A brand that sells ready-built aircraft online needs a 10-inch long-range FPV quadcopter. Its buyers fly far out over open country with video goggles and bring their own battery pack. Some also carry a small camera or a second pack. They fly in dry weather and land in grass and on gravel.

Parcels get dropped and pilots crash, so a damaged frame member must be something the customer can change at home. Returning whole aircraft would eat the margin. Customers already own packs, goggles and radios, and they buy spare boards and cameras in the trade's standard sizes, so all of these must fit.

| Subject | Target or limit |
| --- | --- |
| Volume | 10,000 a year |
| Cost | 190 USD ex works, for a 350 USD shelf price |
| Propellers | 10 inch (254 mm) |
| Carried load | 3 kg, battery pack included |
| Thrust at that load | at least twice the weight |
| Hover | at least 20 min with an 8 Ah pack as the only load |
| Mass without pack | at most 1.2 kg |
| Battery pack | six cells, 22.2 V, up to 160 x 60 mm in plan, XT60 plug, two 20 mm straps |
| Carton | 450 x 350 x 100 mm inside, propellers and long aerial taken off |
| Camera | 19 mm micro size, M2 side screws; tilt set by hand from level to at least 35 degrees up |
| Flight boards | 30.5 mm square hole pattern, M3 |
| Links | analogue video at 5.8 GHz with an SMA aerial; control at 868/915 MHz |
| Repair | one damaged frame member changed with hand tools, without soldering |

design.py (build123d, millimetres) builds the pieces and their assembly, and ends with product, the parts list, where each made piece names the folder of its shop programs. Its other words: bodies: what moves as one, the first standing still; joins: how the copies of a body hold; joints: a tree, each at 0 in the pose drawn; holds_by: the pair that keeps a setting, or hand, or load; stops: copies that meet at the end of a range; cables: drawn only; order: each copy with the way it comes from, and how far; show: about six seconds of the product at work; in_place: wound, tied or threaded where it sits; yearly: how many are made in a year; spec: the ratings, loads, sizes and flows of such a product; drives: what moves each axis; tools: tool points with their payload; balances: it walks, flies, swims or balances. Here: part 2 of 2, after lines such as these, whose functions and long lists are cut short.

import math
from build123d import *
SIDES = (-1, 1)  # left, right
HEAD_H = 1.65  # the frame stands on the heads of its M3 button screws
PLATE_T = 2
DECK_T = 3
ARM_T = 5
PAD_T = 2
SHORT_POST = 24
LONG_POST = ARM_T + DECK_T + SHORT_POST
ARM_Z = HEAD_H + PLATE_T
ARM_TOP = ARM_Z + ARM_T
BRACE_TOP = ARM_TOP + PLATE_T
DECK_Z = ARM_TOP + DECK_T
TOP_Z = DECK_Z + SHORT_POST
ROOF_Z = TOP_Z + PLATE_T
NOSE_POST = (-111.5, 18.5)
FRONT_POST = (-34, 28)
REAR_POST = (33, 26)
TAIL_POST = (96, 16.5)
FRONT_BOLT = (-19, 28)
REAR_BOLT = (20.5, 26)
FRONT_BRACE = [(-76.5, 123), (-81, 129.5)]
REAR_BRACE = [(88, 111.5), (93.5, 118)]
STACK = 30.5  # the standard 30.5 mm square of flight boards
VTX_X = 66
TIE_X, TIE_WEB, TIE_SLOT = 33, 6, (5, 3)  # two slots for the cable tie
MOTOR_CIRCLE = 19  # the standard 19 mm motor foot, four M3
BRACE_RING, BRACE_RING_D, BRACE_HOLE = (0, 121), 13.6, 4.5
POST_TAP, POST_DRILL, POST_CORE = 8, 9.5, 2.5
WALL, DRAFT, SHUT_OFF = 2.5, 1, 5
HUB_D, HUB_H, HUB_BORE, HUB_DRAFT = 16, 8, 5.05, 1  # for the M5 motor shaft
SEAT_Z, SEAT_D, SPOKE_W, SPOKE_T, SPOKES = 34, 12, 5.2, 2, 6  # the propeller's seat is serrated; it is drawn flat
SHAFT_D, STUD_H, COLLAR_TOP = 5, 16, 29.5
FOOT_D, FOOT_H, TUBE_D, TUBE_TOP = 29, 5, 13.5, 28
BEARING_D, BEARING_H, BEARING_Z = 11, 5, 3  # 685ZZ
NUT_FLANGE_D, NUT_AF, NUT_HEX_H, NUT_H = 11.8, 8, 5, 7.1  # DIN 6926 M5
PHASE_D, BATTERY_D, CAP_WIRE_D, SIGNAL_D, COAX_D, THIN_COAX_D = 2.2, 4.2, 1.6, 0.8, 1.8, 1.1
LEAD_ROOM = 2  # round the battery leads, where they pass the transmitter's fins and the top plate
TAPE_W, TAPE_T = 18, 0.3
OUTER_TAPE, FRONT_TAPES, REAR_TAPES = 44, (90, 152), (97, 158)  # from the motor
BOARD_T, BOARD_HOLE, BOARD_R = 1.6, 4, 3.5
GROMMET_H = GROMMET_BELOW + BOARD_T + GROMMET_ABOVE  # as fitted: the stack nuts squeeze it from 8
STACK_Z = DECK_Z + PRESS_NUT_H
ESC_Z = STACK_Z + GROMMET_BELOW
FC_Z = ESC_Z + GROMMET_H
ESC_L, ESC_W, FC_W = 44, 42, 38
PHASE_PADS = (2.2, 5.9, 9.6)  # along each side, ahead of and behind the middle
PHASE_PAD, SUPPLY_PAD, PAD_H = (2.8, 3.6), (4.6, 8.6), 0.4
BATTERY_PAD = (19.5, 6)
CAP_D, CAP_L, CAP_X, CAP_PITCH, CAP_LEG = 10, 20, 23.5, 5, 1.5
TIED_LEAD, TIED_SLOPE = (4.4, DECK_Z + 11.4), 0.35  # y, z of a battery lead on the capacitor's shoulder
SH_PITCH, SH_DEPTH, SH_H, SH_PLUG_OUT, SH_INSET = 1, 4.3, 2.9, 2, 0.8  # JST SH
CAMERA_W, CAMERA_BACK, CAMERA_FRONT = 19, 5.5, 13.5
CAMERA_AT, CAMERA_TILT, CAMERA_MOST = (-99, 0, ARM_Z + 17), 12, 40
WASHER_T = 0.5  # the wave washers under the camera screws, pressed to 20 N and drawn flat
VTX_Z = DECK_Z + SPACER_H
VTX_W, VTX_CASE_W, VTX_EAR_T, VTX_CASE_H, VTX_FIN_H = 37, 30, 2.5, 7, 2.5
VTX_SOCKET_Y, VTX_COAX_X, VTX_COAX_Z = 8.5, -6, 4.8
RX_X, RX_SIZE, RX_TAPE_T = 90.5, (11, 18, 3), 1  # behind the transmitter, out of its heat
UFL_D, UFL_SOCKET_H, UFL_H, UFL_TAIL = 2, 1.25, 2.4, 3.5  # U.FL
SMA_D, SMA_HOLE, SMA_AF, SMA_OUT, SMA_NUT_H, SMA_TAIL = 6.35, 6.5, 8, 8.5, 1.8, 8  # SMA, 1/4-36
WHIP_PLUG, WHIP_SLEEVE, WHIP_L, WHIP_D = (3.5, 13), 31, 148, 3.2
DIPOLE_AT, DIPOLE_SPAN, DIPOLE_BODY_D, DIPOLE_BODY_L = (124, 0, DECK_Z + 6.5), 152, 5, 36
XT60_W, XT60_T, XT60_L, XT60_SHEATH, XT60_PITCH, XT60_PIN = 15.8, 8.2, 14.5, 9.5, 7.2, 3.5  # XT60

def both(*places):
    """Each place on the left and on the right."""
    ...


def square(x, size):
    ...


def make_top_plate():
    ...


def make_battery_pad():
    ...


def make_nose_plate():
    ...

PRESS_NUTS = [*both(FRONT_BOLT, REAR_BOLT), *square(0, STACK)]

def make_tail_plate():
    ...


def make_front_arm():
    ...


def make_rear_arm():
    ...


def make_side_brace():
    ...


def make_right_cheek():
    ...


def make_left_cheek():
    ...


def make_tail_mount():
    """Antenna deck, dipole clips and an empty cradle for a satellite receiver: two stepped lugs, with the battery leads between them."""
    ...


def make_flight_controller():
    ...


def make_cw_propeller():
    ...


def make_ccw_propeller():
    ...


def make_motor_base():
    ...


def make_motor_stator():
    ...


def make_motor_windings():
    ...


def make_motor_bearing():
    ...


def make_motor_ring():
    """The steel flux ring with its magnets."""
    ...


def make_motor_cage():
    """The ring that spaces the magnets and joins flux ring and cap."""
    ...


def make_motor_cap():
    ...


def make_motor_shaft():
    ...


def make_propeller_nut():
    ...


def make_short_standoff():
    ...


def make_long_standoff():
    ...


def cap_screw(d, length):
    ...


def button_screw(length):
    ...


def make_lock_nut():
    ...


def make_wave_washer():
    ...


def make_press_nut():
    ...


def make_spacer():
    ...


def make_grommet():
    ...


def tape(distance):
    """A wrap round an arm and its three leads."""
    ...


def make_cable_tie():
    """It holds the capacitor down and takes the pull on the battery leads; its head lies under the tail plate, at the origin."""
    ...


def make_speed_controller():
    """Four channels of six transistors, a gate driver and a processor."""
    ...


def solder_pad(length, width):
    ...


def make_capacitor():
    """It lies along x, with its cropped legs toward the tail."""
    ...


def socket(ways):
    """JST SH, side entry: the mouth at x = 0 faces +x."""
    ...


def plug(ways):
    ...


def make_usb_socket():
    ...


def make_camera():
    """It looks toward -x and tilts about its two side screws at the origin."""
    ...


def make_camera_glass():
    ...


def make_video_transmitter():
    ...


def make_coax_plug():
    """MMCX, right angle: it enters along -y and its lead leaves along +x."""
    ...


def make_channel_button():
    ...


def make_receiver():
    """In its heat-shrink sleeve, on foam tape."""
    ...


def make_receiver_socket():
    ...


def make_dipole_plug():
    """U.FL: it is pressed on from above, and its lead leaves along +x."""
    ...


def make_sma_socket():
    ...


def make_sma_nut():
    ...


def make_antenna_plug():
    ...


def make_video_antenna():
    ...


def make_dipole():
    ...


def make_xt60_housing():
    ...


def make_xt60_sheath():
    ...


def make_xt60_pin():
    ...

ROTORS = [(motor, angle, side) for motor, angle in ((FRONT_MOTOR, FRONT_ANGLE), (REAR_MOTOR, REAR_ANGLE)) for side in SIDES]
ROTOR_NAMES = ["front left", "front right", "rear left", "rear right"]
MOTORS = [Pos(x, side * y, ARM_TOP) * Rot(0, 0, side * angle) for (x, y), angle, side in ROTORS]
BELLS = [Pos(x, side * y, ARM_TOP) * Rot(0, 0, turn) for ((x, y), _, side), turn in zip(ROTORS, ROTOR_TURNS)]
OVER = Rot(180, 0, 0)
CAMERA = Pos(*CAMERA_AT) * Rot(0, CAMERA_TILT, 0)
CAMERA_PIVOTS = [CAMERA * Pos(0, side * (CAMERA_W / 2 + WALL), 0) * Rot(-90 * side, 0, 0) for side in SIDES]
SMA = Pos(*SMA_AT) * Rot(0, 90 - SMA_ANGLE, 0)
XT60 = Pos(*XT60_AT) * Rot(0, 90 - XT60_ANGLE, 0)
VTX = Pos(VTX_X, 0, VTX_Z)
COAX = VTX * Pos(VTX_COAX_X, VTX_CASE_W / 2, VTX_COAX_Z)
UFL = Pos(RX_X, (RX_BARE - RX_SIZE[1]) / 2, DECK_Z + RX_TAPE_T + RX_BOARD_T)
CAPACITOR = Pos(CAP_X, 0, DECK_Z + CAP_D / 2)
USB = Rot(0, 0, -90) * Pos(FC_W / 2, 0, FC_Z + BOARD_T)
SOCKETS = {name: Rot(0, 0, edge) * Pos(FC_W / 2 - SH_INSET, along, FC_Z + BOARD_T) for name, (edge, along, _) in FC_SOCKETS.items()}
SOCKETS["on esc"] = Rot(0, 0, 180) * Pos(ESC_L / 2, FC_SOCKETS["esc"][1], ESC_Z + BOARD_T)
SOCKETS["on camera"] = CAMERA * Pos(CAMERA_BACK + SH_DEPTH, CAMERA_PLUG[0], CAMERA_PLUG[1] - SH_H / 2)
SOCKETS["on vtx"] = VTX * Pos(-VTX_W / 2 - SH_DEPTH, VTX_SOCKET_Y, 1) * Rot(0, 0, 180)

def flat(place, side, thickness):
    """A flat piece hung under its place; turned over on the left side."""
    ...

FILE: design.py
def at(places, z, turn=Rot(0, 0, 0)):
    return [Pos(x, y, z) * turn for x, y in places]


def tapes(motors, distance):
    wrap = tape(distance)
    return [motor * Pos(-distance, 0, -ARM_T) * wrap for motor in motors]


if __name__ == "__main__":
    front_arm, rear_arm, side_brace = make_front_arm(), make_rear_arm(), make_side_brace()
    short_standoff, long_standoff = make_short_standoff(), make_long_standoff()
    cw_propeller, ccw_propeller, propeller_nut = make_cw_propeller(), make_ccw_propeller(), make_propeller_nut()
    motor_base, motor_stator, motor_windings, motor_bearing = make_motor_base(), make_motor_stator(), make_motor_windings(), make_motor_bearing()
    motor_ring, motor_cage, motor_cap, motor_shaft = make_motor_ring(), make_motor_cage(), make_motor_cap(), make_motor_shaft()
    button_8, button_10, button_12, button_16, button_30 = (button_screw(length) for length in (8, 10, 12, 16, 30))
    camera_screw, transmitter_screw, motor_pad, supply_pad = cap_screw(2, 6), cap_screw(3, 12), solder_pad(*PHASE_PAD), solder_pad(*SUPPLY_PAD)
    lock_nut, press_nut, spacer, grommet, xt60_pin = make_lock_nut(), make_press_nut(), make_spacer(), make_grommet(), make_xt60_pin()
    wave_washer = make_wave_washer()
    plug_3, plug_5, plug_8 = plug(3), plug(5), plug(8)
    motor_holes = square(0, MOTOR_CIRCLE / math.sqrt(2))
    assembly = Compound(children=[
        Pos(0, 0, HEAD_H) * make_nose_plate(),  # Nose plate-1
        Pos(0, 0, ARM_TOP) * make_tail_plate(),  # Tail plate-1
        Pos(0, 0, TOP_Z) * make_top_plate(),  # Top plate-1
        Pos(0, 0, ROOF_Z) * make_battery_pad(),  # Battery pad-1
        *[flat(motor, side, ARM_T) * front_arm for motor, side in zip(MOTORS[:2], SIDES)],  # Front arm
        *[flat(motor, side, ARM_T) * rear_arm for motor, side in zip(MOTORS[2:], SIDES)],  # Rear arm
        *[flat(place, side, PLATE_T) * side_brace for place, side in zip(at(both(BRACE_RING), BRACE_TOP), SIDES)],  # Side brace
        *[place * short_standoff for place in at(both(FRONT_POST, REAR_POST, TAIL_POST), DECK_Z)],  # Short standoff
        *[place * long_standoff for place in at(both(NOSE_POST), ARM_Z)],  # Long standoff
        *[place * press_nut for place in at(PRESS_NUTS, DECK_Z)],  # Press nut
        *[place * button_12 for place in at(both(FRONT_BOLT, REAR_BOLT), HEAD_H, OVER)],  # Arm screw
        *[place * button_16 for place in at(both(FRONT_POST, REAR_POST), HEAD_H, OVER)],  # Standoff screw
        *[place * button_30 for place in at(square(0, STACK), HEAD_H, OVER)],  # Stack screw
        *[place * button_8 for place in at(both(NOSE_POST), HEAD_H, OVER) + at(both(TAIL_POST), ARM_TOP, OVER)],  # End screw
        *[place * button_8 for place in at(both(NOSE_POST, FRONT_POST, REAR_POST, TAIL_POST), ROOF_Z)],  # Top screw
        *[place * button_10 for place in at(both(*FRONT_BRACE, *REAR_BRACE), BRACE_TOP)],  # Brace screw
        *[place * press_nut for place in at(both(*FRONT_BRACE, *REAR_BRACE), ARM_Z, OVER)],  # Brace nut
        *[motor * motor_base for motor in MOTORS],  # Motor base
        *[motor * motor_stator for motor in MOTORS],  # Motor stator
        *[motor * motor_windings for motor in MOTORS],  # Motor windings
        *[motor * Pos(0, 0, z) * motor_bearing for motor in MOTORS for z in (BEARING_Z, TUBE_TOP - BEARING_H)],  # Motor bearing
        *[bell * motor_ring for bell in BELLS],  # Motor ring
        *[bell * motor_cage for bell in BELLS],  # Motor cage
        *[bell * motor_cap for bell in BELLS],  # Motor cap
        *[bell * motor_shaft for bell in BELLS],  # Motor shaft
        *[motor * place * button_10 for motor in MOTORS for place in at(motor_holes, -ARM_T, OVER)],  # Motor screw
        *[bell * Pos(0, 0, SEAT_Z) * cw_propeller for bell in (BELLS[0], BELLS[3])],  # CW propeller
        *[bell * Pos(0, 0, SEAT_Z) * ccw_propeller for bell in (BELLS[1], BELLS[2])],  # CCW propeller
        *[bell * Pos(0, 0, SEAT_Z + HUB_H) * propeller_nut for bell in BELLS],  # Propeller nut
        *tapes(MOTORS, OUTER_TAPE),  # Outer tape
        *tapes(MOTORS[:2], FRONT_TAPES[0]),  # Front middle tape
        *tapes(MOTORS[:2], FRONT_TAPES[1]),  # Front inner tape
        *tapes(MOTORS[2:], REAR_TAPES[0]),  # Rear middle tape
        *tapes(MOTORS[2:], REAR_TAPES[1]),  # Rear inner tape
        *[place * grommet for z in (STACK_Z, STACK_Z + GROMMET_H) for place in at(square(0, STACK), z)],  # Grommet
        *[place * lock_nut for place in at(square(0, STACK), STACK_Z + 2 * GROMMET_H)],  # Stack nut
        Pos(0, 0, ESC_Z) * make_speed_controller(),  # Speed controller-1
        *[place * motor_pad for place in at(both(*[(end * x, ESC_W / 2 - 2) for x in PHASE_PADS for end in SIDES]), ESC_Z + BOARD_T)],  # Motor terminal
        *[place * supply_pad for place in at(both(BATTERY_PAD), ESC_Z + BOARD_T)],  # Supply terminal
        SOCKETS["on esc"] * socket(8),  # Speed controller socket-1
        CAPACITOR * make_capacitor(),  # Capacitor-1
        Pos(TIE_X, 0, ARM_TOP) * make_cable_tie(),  # Cable tie-1
        Pos(0, 0, FC_Z) * make_flight_controller(),  # Flight controller-1
        USB * make_usb_socket(),  # USB socket-1
        SOCKETS["esc"] * socket(8),  # Eight way socket-1
        SOCKETS["spare"] * socket(6),  # Six way socket-1
        SOCKETS["camera"] * socket(3),  # Three way socket-1
        SOCKETS["video"] * socket(5),  # Five way socket-1
        SOCKETS["radio"] * socket(4),  # Four way socket-1
        *[SOCKETS[name] * plug_8 for name in ("esc", "on esc")],  # Eight way plug
        *[SOCKETS[name] * plug_3 for name in ("camera", "on camera")],  # Three way plug
        *[SOCKETS[name] * plug_5 for name in ("video", "on vtx")],  # Five way plug
        SOCKETS["radio"] * plug(4),  # Four way plug-1
        Pos(NOSE_POST[0], -NOSE_POST[1], ARM_Z) * make_left_cheek(),  # Left cheek-1
        Pos(*NOSE_POST, ARM_Z) * make_right_cheek(),  # Right cheek-1
        CAMERA * make_camera(),  # Camera-1
        CAMERA * make_camera_glass(),  # Camera glass-1
        SOCKETS["on camera"] * socket(3),  # Camera socket-1
        *[place * wave_washer for place in CAMERA_PIVOTS],  # Wave washer
        *[place * Pos(0, 0, WASHER_T) * camera_screw for place in CAMERA_PIVOTS],  # Camera screw
        Pos(RX_X, 0, DECK_Z) * make_receiver(),  # Receiver-1
        UFL * make_receiver_socket(),  # Receiver socket-1
        UFL * make_dipole_plug(),  # Dipole plug-1
        *[place * spacer for place in at(square(VTX_X, STACK), DECK_Z)],  # Spacer
        VTX * make_video_transmitter(),  # Video transmitter-1
        SOCKETS["on vtx"] * socket(5),  # Transmitter socket-1
        VTX * Pos(VTX_COAX_X, -VTX_CASE_W / 2, VTX_COAX_Z) * make_channel_button(),  # Channel button-1
        COAX * make_coax_plug(),  # Coax plug-1
        *[place * transmitter_screw for place in at(square(VTX_X, STACK), VTX_Z + VTX_EAR_T)],  # Transmitter screw
        *[place * press_nut for place in at(square(VTX_X, STACK), ARM_TOP, OVER)],  # Transmitter nut
        Pos(TAIL_POST[0], 0, DECK_Z) * make_tail_mount(),  # Tail mount-1
        SMA * make_sma_socket(),  # SMA socket-1
        SMA * make_sma_nut(),  # SMA nut-1
        SMA * make_antenna_plug(),  # Antenna plug-1
        SMA * make_video_antenna(),  # Video antenna-1
        Pos(*DIPOLE_AT) * make_dipole(),  # Dipole-1
        XT60 * make_xt60_housing(),  # XT60 housing-1
        XT60 * make_xt60_sheath(),  # XT60 sheath-1
        *[XT60 * place * xt60_pin for place in at(both((0, XT60_PITCH / 2)), 0)],  # XT60 pin
    ])


def copies(name, *numbers):
    """Name-1 to Name-n for one number, else the numbers given."""
    return [f"{name}-{n}" for n in (range(1, numbers[0] + 1) if len(numbers) == 1 else numbers)]


def spot(place, point=(0, 0, 0), way=(1, 0, 0), body="frame"):
    """A point of a cable and its direction there, given in a place's own coordinates."""
    here = (place * Pos(*point)).position
    ahead = (place * Pos(*point) * Pos(*way)).position
    return [body, [round(v, 2) for v in here], [round(v, 3) for v in (ahead - here).normalized()]]


def free(point, way):
    return spot(Pos(), point, way)


def pin(name, ways, k, inward=False, body="frame"):
    return spot(SOCKETS[name], (SH_PLUG_OUT, (k - (ways - 1) / 2) * SH_PITCH, SH_H / 2), (-1 if inward else 1, 0, 0), body)


def phase_lead(rotor, k):
    """From the motor along the top of its arm to the speed controller; k = 0 lies nearest the side brace."""
    (x, _), _, side = ROTORS[rotor]
    end = math.copysign(1, x)
    across, low = (1 - k) * PHASE_D * side * end, PHASE_D / 2 + 0.05
    last_tape = (FRONT_TAPES if end < 0 else REAR_TAPES)[1] + TAPE_W / 2
    on_arm = [(FOOT_D / 2 - 0.5, FOOT_H - 2), (OUTER_TAPE - TAPE_W / 2 - 1, low), (last_tape / 2, low), (last_tape - 1, low)]
    pad = (end * PHASE_PADS[k], side * (ESC_W / 2 - 1.5), ESC_Z + BOARD_T + PAD_H + PHASE_D / 2)
    rise = spot(MOTORS[rotor], (-last_tape - 8, across + 0.8 * side * end, low + DECK_T + 0.4), (-1, 0.35 * side * end, 0.6))
    bend = (end * (17.5 + 0.4 * k), side * (29.5 - 2.4 * k), ESC_Z + 2.5)
    return [*(spot(MOTORS[rotor], (-d, across, z), (-1, 0, 0)) for d, z in on_arm), rise, free(bend, (-end, -0.5 * side, 0.3)), free(pad, (-end, -0.7 * side, 0))]


def battery_lead(side):
    """From its pad under the tie, free over the transmitter's fins, and up through the middle of the top plate's notch."""
    over = VTX_Z + VTX_CASE_H + VTX_FIN_H + LEAD_ROOM + BATTERY_D / 2
    return [free((BATTERY_PAD[0], side * BATTERY_PAD[1], ESC_Z + BOARD_T + PAD_H + BATTERY_D / 2), (1, 0, 0)),
            free((TIE_X, side * TIED_LEAD[0], TIED_LEAD[1]), (1, 0, TIED_SLOPE)), free((VTX_X - VTX_W / 2, side * 4.5, over - 0.3), (1, 0, 0.3)),
            free((VTX_X, side * 4.5, over + 0.6), (1, 0, 0)), free((VTX_X + VTX_W / 2, side * 2.6, over + 0.9), (1, -0.05 * side, 0.25)),
            free((95, side * 2.3, TOP_Z + 1.3), (1, 0, 0.8)), free((108, side * 2.6, TOP_Z + 10.7), (1, 0.03 * side, 0.66)),
            spot(XT60, (0, side * XT60_PITCH / 2, 0), (0, 0, 1)), spot(XT60, (0, side * XT60_PITCH / 2, XT60_SHEATH / 2), (0, 0, 1))]


def capacitor_wire(side):
    """Limp wire from the capacitor, which is tied to the frame, to the speed controller, which floats on its grommets."""
    beside = BATTERY_PAD[1] + SUPPLY_PAD[1] / 2 - CAP_WIRE_D / 2
    return [spot(CAPACITOR, (CAP_L + CAP_LEG, side * CAP_PITCH / 2, 0), (0.1, side, -0.4)), free((CAP_X + CAP_L - 4.5, side * beside, DECK_Z + 2), (-1, 0.15 * side, -0.1)),
            free((TIE_X, side * (beside + 0.5), DECK_Z + 2.5), (-1, 0, 0.3)), free((BATTERY_PAD[0], side * beside, ESC_Z + BOARD_T + PAD_H + CAP_WIRE_D / 2), (-1, 0, -0.2))]


def stack_wire(k):
    start, end = pin("on esc", 8, k), pin("esc", 8, k, True)
    loop = Pos(*start[1]) * Pos(0, 0, GROMMET_H / 2)
    return [start, *(spot(loop * Rot(0, angle, 0), (0, 0, -GROMMET_H / 2), (-1, 0, 0)) for angle in (45, 90, 135)), end]


def camera_wire(k):
    """The three are twisted, and hang slack for the camera's whole tilt."""
    sag = lambda s: Pos(s - 56, -6, DECK_Z + 7 + s * s / 90) * Rot(0, -math.degrees(math.atan(s / 45)), 0)
    twist = [spot(sag(s) * Rot(120 * k + 30 * s, 0, 0), (0, 0.7 * SIGNAL_D, 0), (1, 0, 0.3)) for s in range(-21, 25, 3)]
    return [pin("on camera", 3, k, body="camera"), *twist, pin("camera", 3, 2 - k, True)]


def video_wire(k):
    return [pin("video", 5, k), free((30, 9 + k, DECK_Z + 13.5), (1, 0.2, -0.8)), pin("on vtx", 5, 4 - k, True)]


def radio_wire(k):
    return [pin("radio", 4, k), free((33, k - 15, DECK_Z + 13), (1, 0, -1)), free((46, k - 12, DECK_Z + 3), (1, 0.3, -0.1)),
            free((RX_X - RX_SIZE[0] / 2, k - 1.5, DECK_Z + RX_TAPE_T + RX_SIZE[2] / 2), (1, 0, 0))]


def video_coax():
    """63 mm, with a bow of slack in the tail mount."""
    return [spot(COAX, (7, 4.3, 0)), free((81, 15, DECK_Z + 14.5), (1, -0.8, 0.1)), free((92, 5, DECK_Z + 12.5), (1, -1.2, -0.5)), free((101, -4.5, DECK_Z + 9), (1, -0.3, -0.3)),
            spot(SMA, (0, 0, -WALL - SMA_TAIL - 1), UP), spot(SMA, (0, 0, -WALL - SMA_TAIL), UP)]


def dipole_coax():
    """65 mm, coiled once in the tail mount: it reaches the receiver with the mount lifted off its standoffs."""
    coil = lambda turn: spot(Pos(104.5, 2.5, DECK_Z + 3.7 + turn / 130) * Rot(0, 0, turn), (0, turn / 80 - 9.2, 0), (1, 0.1, 0.06))
    return [spot(UFL, (UFL_TAIL, 0, UFL_H - 0.7)), *map(coil, range(0, 361, 60)), spot(Pos(*DIPOLE_AT), (-9, 0, 0))]


def cable(d, colour, through):
    return {"d": d, "finish": f"{colour} rubber", "through": through}


def made(folder, material, finish, **more):
    return {"folder": folder, "material": material, "finish": finish, **more}


def bought(name, material, finish, grams, **more):
    return {"bought": name, "material": material, "finish": finish, "grams": grams, **more}


def thread(male, d, pitch, start, end):
    return {"male": male, "d": d, "pitch": pitch, "from": list(start), "to": list(end)}


def put(names, way=(0, 0, 1), travel=60):
    return {"put": names, "from": list(way), "travel": travel}


def plug_in(name, place):
    return put([name], spot(SOCKETS[place])[2], 3.5)


ALLOY = "aluminium 7075-T6"
DARK, LIGHT = "#4b4b50", "#636166"
MOUNT_PLASTIC = "TPU"
MOTOR = "brushless outrunner motor 3115, 900 KV, shaft 5, 25.2 V 58 A"
ESC = "four-in-one brushless speed controller 4 x 60 A, 25.2 V, 30.5 mm"
FPV_CAMERA = "micro FPV camera 19 mm, 5 V 0.6 W"
TRANSMITTER = "video transmitter 5.8 GHz, 7 to 26 V 5 W, in finned case"
RECEIVER = "radio control receiver 868/915 MHz, 5 V 0.5 W"
ANTENNA = "video antenna 5.8 GHz, 160 mm, SMA"
BATTERY_PLUG = "battery plug XT60H male, 60 A, 180 A peak"
TAPE = bought("acetate cloth tape 18 mm", "fabric", "#2c2c30 plastic", 0.3, flexible=True)
KV, RATED_A, PEAK_A, LOADED_RPM = 900, 30, 58, 15500
TORQUE_PER_A = 60 / math.tau / KV
THRUST = 38  # newtons from one propeller at the loaded speed
GRAMS, PAYLOAD_KG = 900, 3
TILT_RANGE = [-CAMERA_TILT, CAMERA_MOST - CAMERA_TILT]
UP, DOWN = (0, 0, 1), (0, 0, -1)
SMA_WAY = spot(SMA, way=UP)[2]
SMA_PITCH = 25.4 / 36
PROPELLERS = ["CW propeller-1", "CCW propeller-1", "CCW propeller-2", "CW propeller-2"]
SPINS = [-1, 1, 1, -1]
ARMS = [*copies("Front arm", 2), *copies("Rear arm", 2)]
BRACE_NUTS = {name: copies("Brace nut", n, n + 2) for name, n in zip(ARMS, (1, 2, 5, 6))}
TAPES = [(f"Outer tape-{k + 1}", ARMS[k]) for k in range(4)]
TAPES += [(f"{end} {where} tape-{n}", f"{end} arm-{n}") for end in ("Front", "Rear") for where in ("middle", "inner") for n in (1, 2)]
FC_PLUGS = ["USB socket-1", "Eight way socket-1", "Six way socket-1", "Five way socket-1", "Four way socket-1", "Three way socket-1"]
bell_parts = lambda n: [f"Motor {part}-{n}" for part in ("ring", "cage", "cap", "shaft")]
stator_parts = lambda n: [f"Motor {part}-{n}" for part in ("base", "stator", "windings")] + copies("Motor bearing", 2 * n - 1, 2 * n)
spin = lambda turns, extra=(0, 0, 0, 0): {name: way * 360 * (turns + more) for name, way, more in zip(ROTOR_NAMES, SPINS, extra)}

product = {
    "name": "10-inch long-range FPV quadcopter",
    "yearly": 10000,
    "pieces": {
        "Nose plate": made("nose_plate", ALLOY, f"{DARK} anodised"),
        "Tail plate": made("tail_plate", ALLOY, f"{DARK} anodised"),
        "Top plate": made("top_plate", ALLOY, f"{LIGHT} anodised"),
        "Front arm": made("front_arm", ALLOY, f"{DARK} anodised"),
        "Rear arm": made("rear_arm", ALLOY, f"{DARK} anodised"),
        "Side brace": made("side_brace", ALLOY, f"{LIGHT} anodised"),
        "Battery pad": made("battery_pad", "foam", "#45444a rubber"),  # closed-cell, self-adhesive
        "Left cheek": made("left_cheek", MOUNT_PLASTIC, "#2b2a30 plastic"),
        "Right cheek": made("right_cheek", MOUNT_PLASTIC, "#2b2a30 plastic"),
        "Tail mount": made("tail_mount", MOUNT_PLASTIC, "#2b2a30 plastic"),
        "Flight controller": made("flight_controller", "FR4", "black plastic"),
        **{f"{name} standoff": bought(f"waisted aluminium frame standoff M3 x {length}, female-female, outside 5.5", "aluminium 6061", "aluminium", grams,
                                      threads=[thread(False, 3, 0.5, (0, 0, z), (0, 0, abs(z - POST_TAP))) for z in (0, length)])
           for name, length, grams in (("Short", SHORT_POST, 0.95), ("Long", LONG_POST, 1.3))},
        **{f"{hand} propeller": bought(f"three-blade propeller 10 x 5, {hand}, bore 5, balanced", "PA6-GF30", "#38363b plastic", 16.4) for hand in ("CW", "CCW")},
        "Motor base": bought(MOTOR, "aluminium 7075", "black anodised", 13, threads=[thread(False, 3, 0.5, (x, y, 0), (x, y, FOOT_H)) for x, y in square(0, MOTOR_CIRCLE / math.sqrt(2))]),
        "Motor stator": bought(MOTOR, "electrical steel", "blackened steel", 28),
        "Motor windings": bought(MOTOR, "copper", "copper", 21),
        "Motor bearing": bought(MOTOR, "bearing steel", "steel", 1.8),
        "Motor ring": bought(MOTOR, "steel", "#57535f paint", 33),
        "Motor cage": bought(MOTOR, "aluminium 7075", "#d9a93c paint", 2),
        "Motor cap": bought(MOTOR, "aluminium 7075", "black anodised", 4.5),
        "Motor shaft": bought(MOTOR, "stainless steel", "steel", 7.5, threads=[thread(True, SHAFT_D, 0.8, (0, 0, SEAT_Z + 4), (0, 0, SEAT_Z + STUD_H))]),
        "Propeller nut": bought("flanged nylon-insert lock nut M5, DIN 6926", "steel", "blackened steel", 2.2, threads=[thread(False, SHAFT_D, 0.8, (0, 0, 0), (0, 0, NUT_H))]),
        "Press nut": {"bought": "CLINCH M3"},
        "Arm screw": {"bought": "ISO7380 M3x12"},
        "Standoff screw": {"bought": "ISO7380 M3x16"},
        "Stack screw": {"bought": "ISO7380 M3x30"},
        "End screw": {"bought": "ISO7380 M3x8"},
        "Motor screw": {"bought": "ISO7380 M3x10"},
        "Transmitter screw": {"bought": "ISO4762 M3x12", "finish": "blackened steel"},
        "Camera screw": {"bought": "ISO4762 M2x6", "finish": "blackened steel"},
        "Wave washer": bought("light wave spring washer 2.2 x 5, 0.9 free, 50 N/mm", "spring steel", "blackened steel", 0.02),
        "Top screw": {"bought": "ISO7380 M3x8", "finish": "stainless steel"},
        "Brace screw": {"bought": "ISO7380 M3x10", "finish": "stainless steel"},
        "Brace nut": {"bought": "CLINCH M3"},
        "Stack nut": {"bought": "ISO10511 M3"},
        "Transmitter nut": {"bought": "CLINCH M3"},
        "Spacer": bought("aluminium round spacer M3 x 5, plain, outside 6", "aluminium", "black anodised", 0.27),
        "Grommet": bought("silicone damping grommet M3 x 8 for a 4 mm hole", "silicone", "#d8352f rubber", 0.2),
        **{f"{name} tape": TAPE for name in ("Outer", "Front middle", "Front inner", "Rear middle", "Rear inner")},
        "Speed controller": bought(ESC, "FR4 and copper", "#1d1d22 plastic", 17),
        "Motor terminal": bought(ESC, "copper", "tin", 0.03),
        "Supply terminal": bought(ESC, "copper", "tin", 0.13),
        "Speed controller socket": bought(ESC, "PA6", "#e8e0c8 plastic", 0.2),
        "Capacitor": bought("low-ESR electrolytic capacitor 680 uF 35 V, 10 x 20", "aluminium", "#202024 plastic", 2.5),
        "Cable tie": bought("cable tie 2.5 x 100, nylon, 80 N", "PA6", "black plastic", 0.3, flexible=True),
        "USB socket": bought("USB-C receptacle, 16 pins", "stainless steel", "steel", 0.8),
        **{f"{word} way socket": bought(f"JST SH socket, {ways} pins, side entry", "PA6", "#e8e0c8 plastic", 0.2) for word, ways in (("Eight", 8), ("Six", 6), ("Five", 5), ("Four", 4), ("Three", 3))},
        **{f"{word} way plug": bought(f"JST SH plug, {ways} pins", "PA6", "white plastic", 0.1) for word, ways in (("Eight", 8), ("Five", 5), ("Four", 4), ("Three", 3))},
        "Camera": bought(FPV_CAMERA, "aluminium", "#26252b plastic", 5.5, threads=[thread(False, 2, 0.4, (0, side * CAMERA_W / 2, 0), (0, side * (CAMERA_W / 2 - 4.5), 0)) for side in SIDES]),
        "Camera glass": bought(FPV_CAMERA, "glass", "#4a3a40 plastic", 0.3),
        "Camera socket": bought(FPV_CAMERA, "PA6", "white plastic", 0.1),
        "Video transmitter": bought(TRANSMITTER, "aluminium", "black anodised", 19),
        "Transmitter socket": bought(TRANSMITTER, "PA6", "#e8e0c8 plastic", 0.1),
        "Channel button": bought(TRANSMITTER, "stainless steel", "steel", 0.2),
        "Coax plug": bought("MMCX right-angle coaxial plug", "brass", "gold", 0.8),
        "SMA socket": bought("SMA bulkhead coaxial socket", "brass", "gold", 3, threads=[thread(True, SMA_D, SMA_PITCH, (0, 0, -WALL), (0, 0, SMA_OUT))]),
        "SMA nut": bought("SMA panel nut 1/4-36", "brass", "gold", 0.4, threads=[thread(False, SMA_D, SMA_PITCH, (0, 0, 0), (0, 0, SMA_NUT_H))]),
        "Antenna plug": bought(ANTENNA, "brass", "gold", 2.5, threads=[thread(False, SMA_D, SMA_PITCH, (0, 0, WHIP_PLUG[0]), (0, 0, SMA_OUT))]),
        "Video antenna": bought(ANTENNA, "ABS and copper", "#1c1b20 plastic", 9),
        "Receiver": bought(RECEIVER, "FR4", "black plastic", 1.5),
        "Receiver socket": bought(RECEIVER, "brass", "gold", 0.02),
        "Dipole plug": bought("U.FL coaxial plug", "phosphor bronze", "gold", 0.06),
        "Dipole": bought("T dipole antenna 868/915 MHz", "PVC and copper", "#26252b plastic", 3),
        "XT60 housing": bought(BATTERY_PLUG, "PA6", "#f2d43a plastic", 1.5),
        "XT60 sheath": bought(BATTERY_PLUG, "PA6", "#77747a plastic", 0.8),
        "XT60 pin": bought(BATTERY_PLUG, "brass", "gold", 1.2),
    },
    "bodies": {
        "frame": ["Nose plate-1"],
        **{f"{name} rotor": [*bell_parts(k + 1), PROPELLERS[k], f"Propeller nut-{k + 1}"] for k, name in enumerate(ROTOR_NAMES)},
        "camera": ["Camera-1", "Camera glass-1", "Camera socket-1", "Three way plug-2", *copies("Camera screw", 2), *copies("Wave washer", 2)],
    },

    # Every screw without a nylon-insert nut goes in with medium threadlocker; it is not listed as a join
    "joins": [
        # Self-clinching nuts, of the grade for sheet to 90 HRB, sit size on size; the aluminium flows into their groove
        *[[nut, "Tail plate-1", "press"] for nut in copies("Press nut", 8) + copies("Transmitter nut", 4)],
        *[[nut, arm_copy, "press"] for arm_copy, nuts in BRACE_NUTS.items() for nut in nuts],
        *[[wrap, arm_copy, "glue"] for wrap, arm_copy in TAPES],
        *[[name, "Flight controller-1", "solder"] for name in FC_PLUGS],
        ["Battery pad-1", "Top plate-1", "glue"],  # self-adhesive
        ["Receiver-1", "Tail plate-1", "glue"],  # foam tape
        ["Cable tie-1", "Tail plate-1", "tie"],
        ["Cable tie-1", "Capacitor-1", "tie"],
        ["Dipole-1", "Tail mount-1", "snap"],
        ["Dipole plug-1", "Receiver socket-1", "press"],
        ["Coax plug-1", "Video transmitter-1", "press"],
        ["Eight way plug-1", "Eight way socket-1", "press"],
        ["Eight way plug-2", "Speed controller socket-1", "press"],
        ["Three way plug-1", "Three way socket-1", "press"],
        ["Three way plug-2", "Camera socket-1", "press"],
        ["Four way plug-1", "Four way socket-1", "press"],
        ["Five way plug-1", "Five way socket-1", "press"],
        ["Five way plug-2", "Transmitter socket-1", "press"],
    ],
    "joints": [
        *[{"name": name, "type": "hinge", "on": "frame", "moves": f"{name} rotor", "at": list(motor.position), "axis": UP} for name, motor in zip(ROTOR_NAMES, MOTORS)],
        {"name": "camera tilt", "type": "hinge", "on": "frame", "moves": "camera", "at": CAMERA_AT, "axis": [0, 1, 0], "range": TILT_RANGE,
         "holds_by": ["Camera-1", "Right cheek-1"]},
    ],
    "stops": [{"joint": "camera tilt", "at": end, "between": ["Camera-1", "Right cheek-1"]} for end in TILT_RANGE],
    "drives": [{"joint": name, "by": [f"Motor stator-{k + 1}", f"Motor ring-{k + 1}"], "rated": round(RATED_A * TORQUE_PER_A, 2), "peak": round(PEAK_A * TORQUE_PER_A, 2),
                "speed": 6 * LOADED_RPM, "brake": False} for k, name in enumerate(ROTOR_NAMES)],
    "tools": [{"on": "Battery pad-1", "at": [10, 0, ROOF_Z + PAD_T], "payload_kg": PAYLOAD_KG}],  # strapped round the top plate; pack and straps are sold apart
    "balances": True,
    # Rails
    #   Battery: a six-cell pack (not included) on the XT60, 22.2 V, 25.2 V full; 12 A in a hover with the pack alone, 30 A fully laden;
    #     two 12 AWG leads to the speed controller, with the capacitor on two 20 AWG wires across its pads. The flight controller reads the shunt
    #     and is set to hold the four motors together to 180 A, the plug's peak, for 2 s (the leads warm by 30 K), and to the plug's 60 A as
    #     the root mean square of any 20 s. As is usual on such aircraft, this rail has no fuse and no switch: pulling the XT60 cuts everything,
    #     and the receiver's failsafe stops the motors.
    #   Battery, by the eight-way lead to the flight controller, 0.5 A, to its two step-down converters, which bear 65 V and a short on their outputs.
    #   12 V 1 A from the one, behind a 1 A fuse and a surge clamp that serve it alone: video transmitter 0.42 A.
    #   5 V 1 A from the other: camera 0.12 A, receiver 0.1 A, spare satellite socket.
    #   3.3 V 0.3 A from its linear regulator: processor, inertial sensor, barometer, character overlay.
    # Drivers and inputs
    #   Each motor: one 60 A channel of the speed controller, three 18 AWG leads along its arm; no brake and no encoder.
    #   Speed controller: four throttle lines, current and telemetry in the eight-way lead.
    #   Camera: three-way lead to the overlay chip, whose output goes in the five-way lead to the transmitter, and by coax to the SMA socket.
    #   Receiver: four-way lead to a serial port, thin coax with a U.FL plug to the dipole.
    #   USB socket, for setting up: through a TVS array to the processor.
    "cables": [
        *[cable(PHASE_D, "black", phase_lead(rotor, k)) for rotor in range(4) for k in range(3)],
        *[cable(BATTERY_D, colour, battery_lead(side)) for side, colour in zip(SIDES, ("#e2403a", "black"))],
        *[cable(SIGNAL_D, colour, stack_wire(k)) for k, colour in enumerate(("black", "red", *["white"] * 6))],
        *[cable(SIGNAL_D, colour, camera_wire(k)) for k, colour in enumerate(("yellow", "red", "black"))],
        *[cable(SIGNAL_D, colour, video_wire(k)) for k, colour in enumerate(("black", "yellow", "white", "black", "red"))],
        *[cable(SIGNAL_D, colour, radio_wire(k)) for k, colour in enumerate(("black", "red", "yellow", "white"))],
        *[cable(CAP_WIRE_D, colour, capacitor_wire(side)) for side, colour in zip(SIDES, ("red", "black"))],
        cable(COAX_D, "black", video_coax()),
        cable(THIN_COAX_D, "black", dipole_coax()),
    ],
    "order": [
        {"put": ["Nose plate-1"]},
        *[step for name in ARMS for step in ({"group": name.lower(), "steps": [{"put": [name]}, put(BRACE_NUTS[name], DOWN, 10)]}, put([f"@{name.lower()}"]))],
        {"group": "deck", "steps": [{"put": ["Tail plate-1"]}, put(copies("Press nut", 8), travel=10), put(copies("Transmitter nut", 4), DOWN, 10)]},
        put(["@deck"]),
        put(copies("Arm screw", 4), DOWN),
        put(copies("Stack screw", 4), DOWN),
        put([*copies("Short standoff", 6), *copies("Long standoff", 2)]),
        put([*copies("Standoff screw", 4), *copies("End screw", 4)], DOWN),
        put(copies("Side brace", 2)),
        put(copies("Brace screw", 8)),
        *[put([*stator_parts(n), *bell_parts(n)]) for n in range(1, 5)],
        put(copies("Motor screw", 16), DOWN),
        {"group": "speed controller", "steps": [{"put": ["Speed controller-1", "Speed controller socket-1", *copies("Motor terminal", 12), *copies("Supply terminal", 2)]},
                                                put(copies("Grommet", 4), DOWN, 10)]},
        put(["@speed controller"]),
        put(["Capacitor-1"]),
        {"put": ["Cable tie-1"], "in_place": "tied"},
        *[{"put": [wrap], "in_place": "wound"} for wrap, _ in TAPES],
        {"group": "flight controller", "steps": [{"put": ["Flight controller-1"]}, put(FC_PLUGS, travel=10), put(copies("Grommet", 5, 6, 7, 8), DOWN, 10)]},
        put(["@flight controller"]),
        put(copies("Stack nut", 4)),
        put(["Receiver-1", "Receiver socket-1"]),
        put(copies("Spacer", 4)),
        put(["Video transmitter-1", "Transmitter socket-1", "Channel button-1"]),
        put(copies("Transmitter screw", 4)),
        {"group": "tail", "steps": [{"put": ["Tail mount-1"]}, put(["SMA socket-1"], [-v for v in SMA_WAY], 12), put(["SMA nut-1"], SMA_WAY, 15), put(["Dipole-1"], (1, 0, 0), 20)]},
        put(["@tail"]),
        put(["Coax plug-1"], (0, 1, 0), 10),
        put(["Dipole plug-1"], travel=10),
        {"group": "nose", "steps": [{"put": ["Camera-1", "Camera glass-1", "Camera socket-1"]}, plug_in("Three way plug-2", "on camera"),
                                    put(["Left cheek-1"], (0, -1, 0), 20), put(["Wave washer-1"], (0, -1, 0), 20), put(["Camera screw-1"], (0, -1, 0), 20),
                                    put(["Right cheek-1"], (0, 1, 0), 20), put(["Wave washer-2"], (0, 1, 0), 20), put(["Camera screw-2"], (0, 1, 0), 20)]},
        put(["@nose"]),
        plug_in("Eight way plug-1", "esc"), plug_in("Eight way plug-2", "on esc"), plug_in("Three way plug-1", "camera"),
        plug_in("Four way plug-1", "radio"), plug_in("Five way plug-1", "video"), plug_in("Five way plug-2", "on vtx"),
        put(["Top plate-1"]),
        put(copies("Top screw", 8)),
        put(["Battery pad-1"]),
        put(["Antenna plug-1", "Video antenna-1"], SMA_WAY, 20),
        # The battery plug is soldered on with the speed controller; here it is only bent into its place
        put(["XT60 housing-1", "XT60 sheath-1", *copies("XT60 pin", 2)]),
        put(PROPELLERS),
        put(copies("Propeller nut", 4)),
    ],
    "show": [
        {"move": {"camera tilt": 22}, "seconds": 1},
        {"move": spin(1), "seconds": 1.2},
        {"move": spin(6), "seconds": 2, "steady": True},
        {"move": spin(10, (0, 0, 2, 2)), "seconds": 1.6, "steady": True},
    ],
    "spec": {
        "grams": GRAMS,
        "volts": 22.2,
        "loads": [*({"on": f"Motor base-{n}", "newtons": THRUST, "way": UP} for n in range(1, 5)),
                  {"on": "Top plate-1", "newtons": round(4 * THRUST * PAYLOAD_KG / (PAYLOAD_KG + GRAMS / 1000)), "way": DOWN}],
    },
}
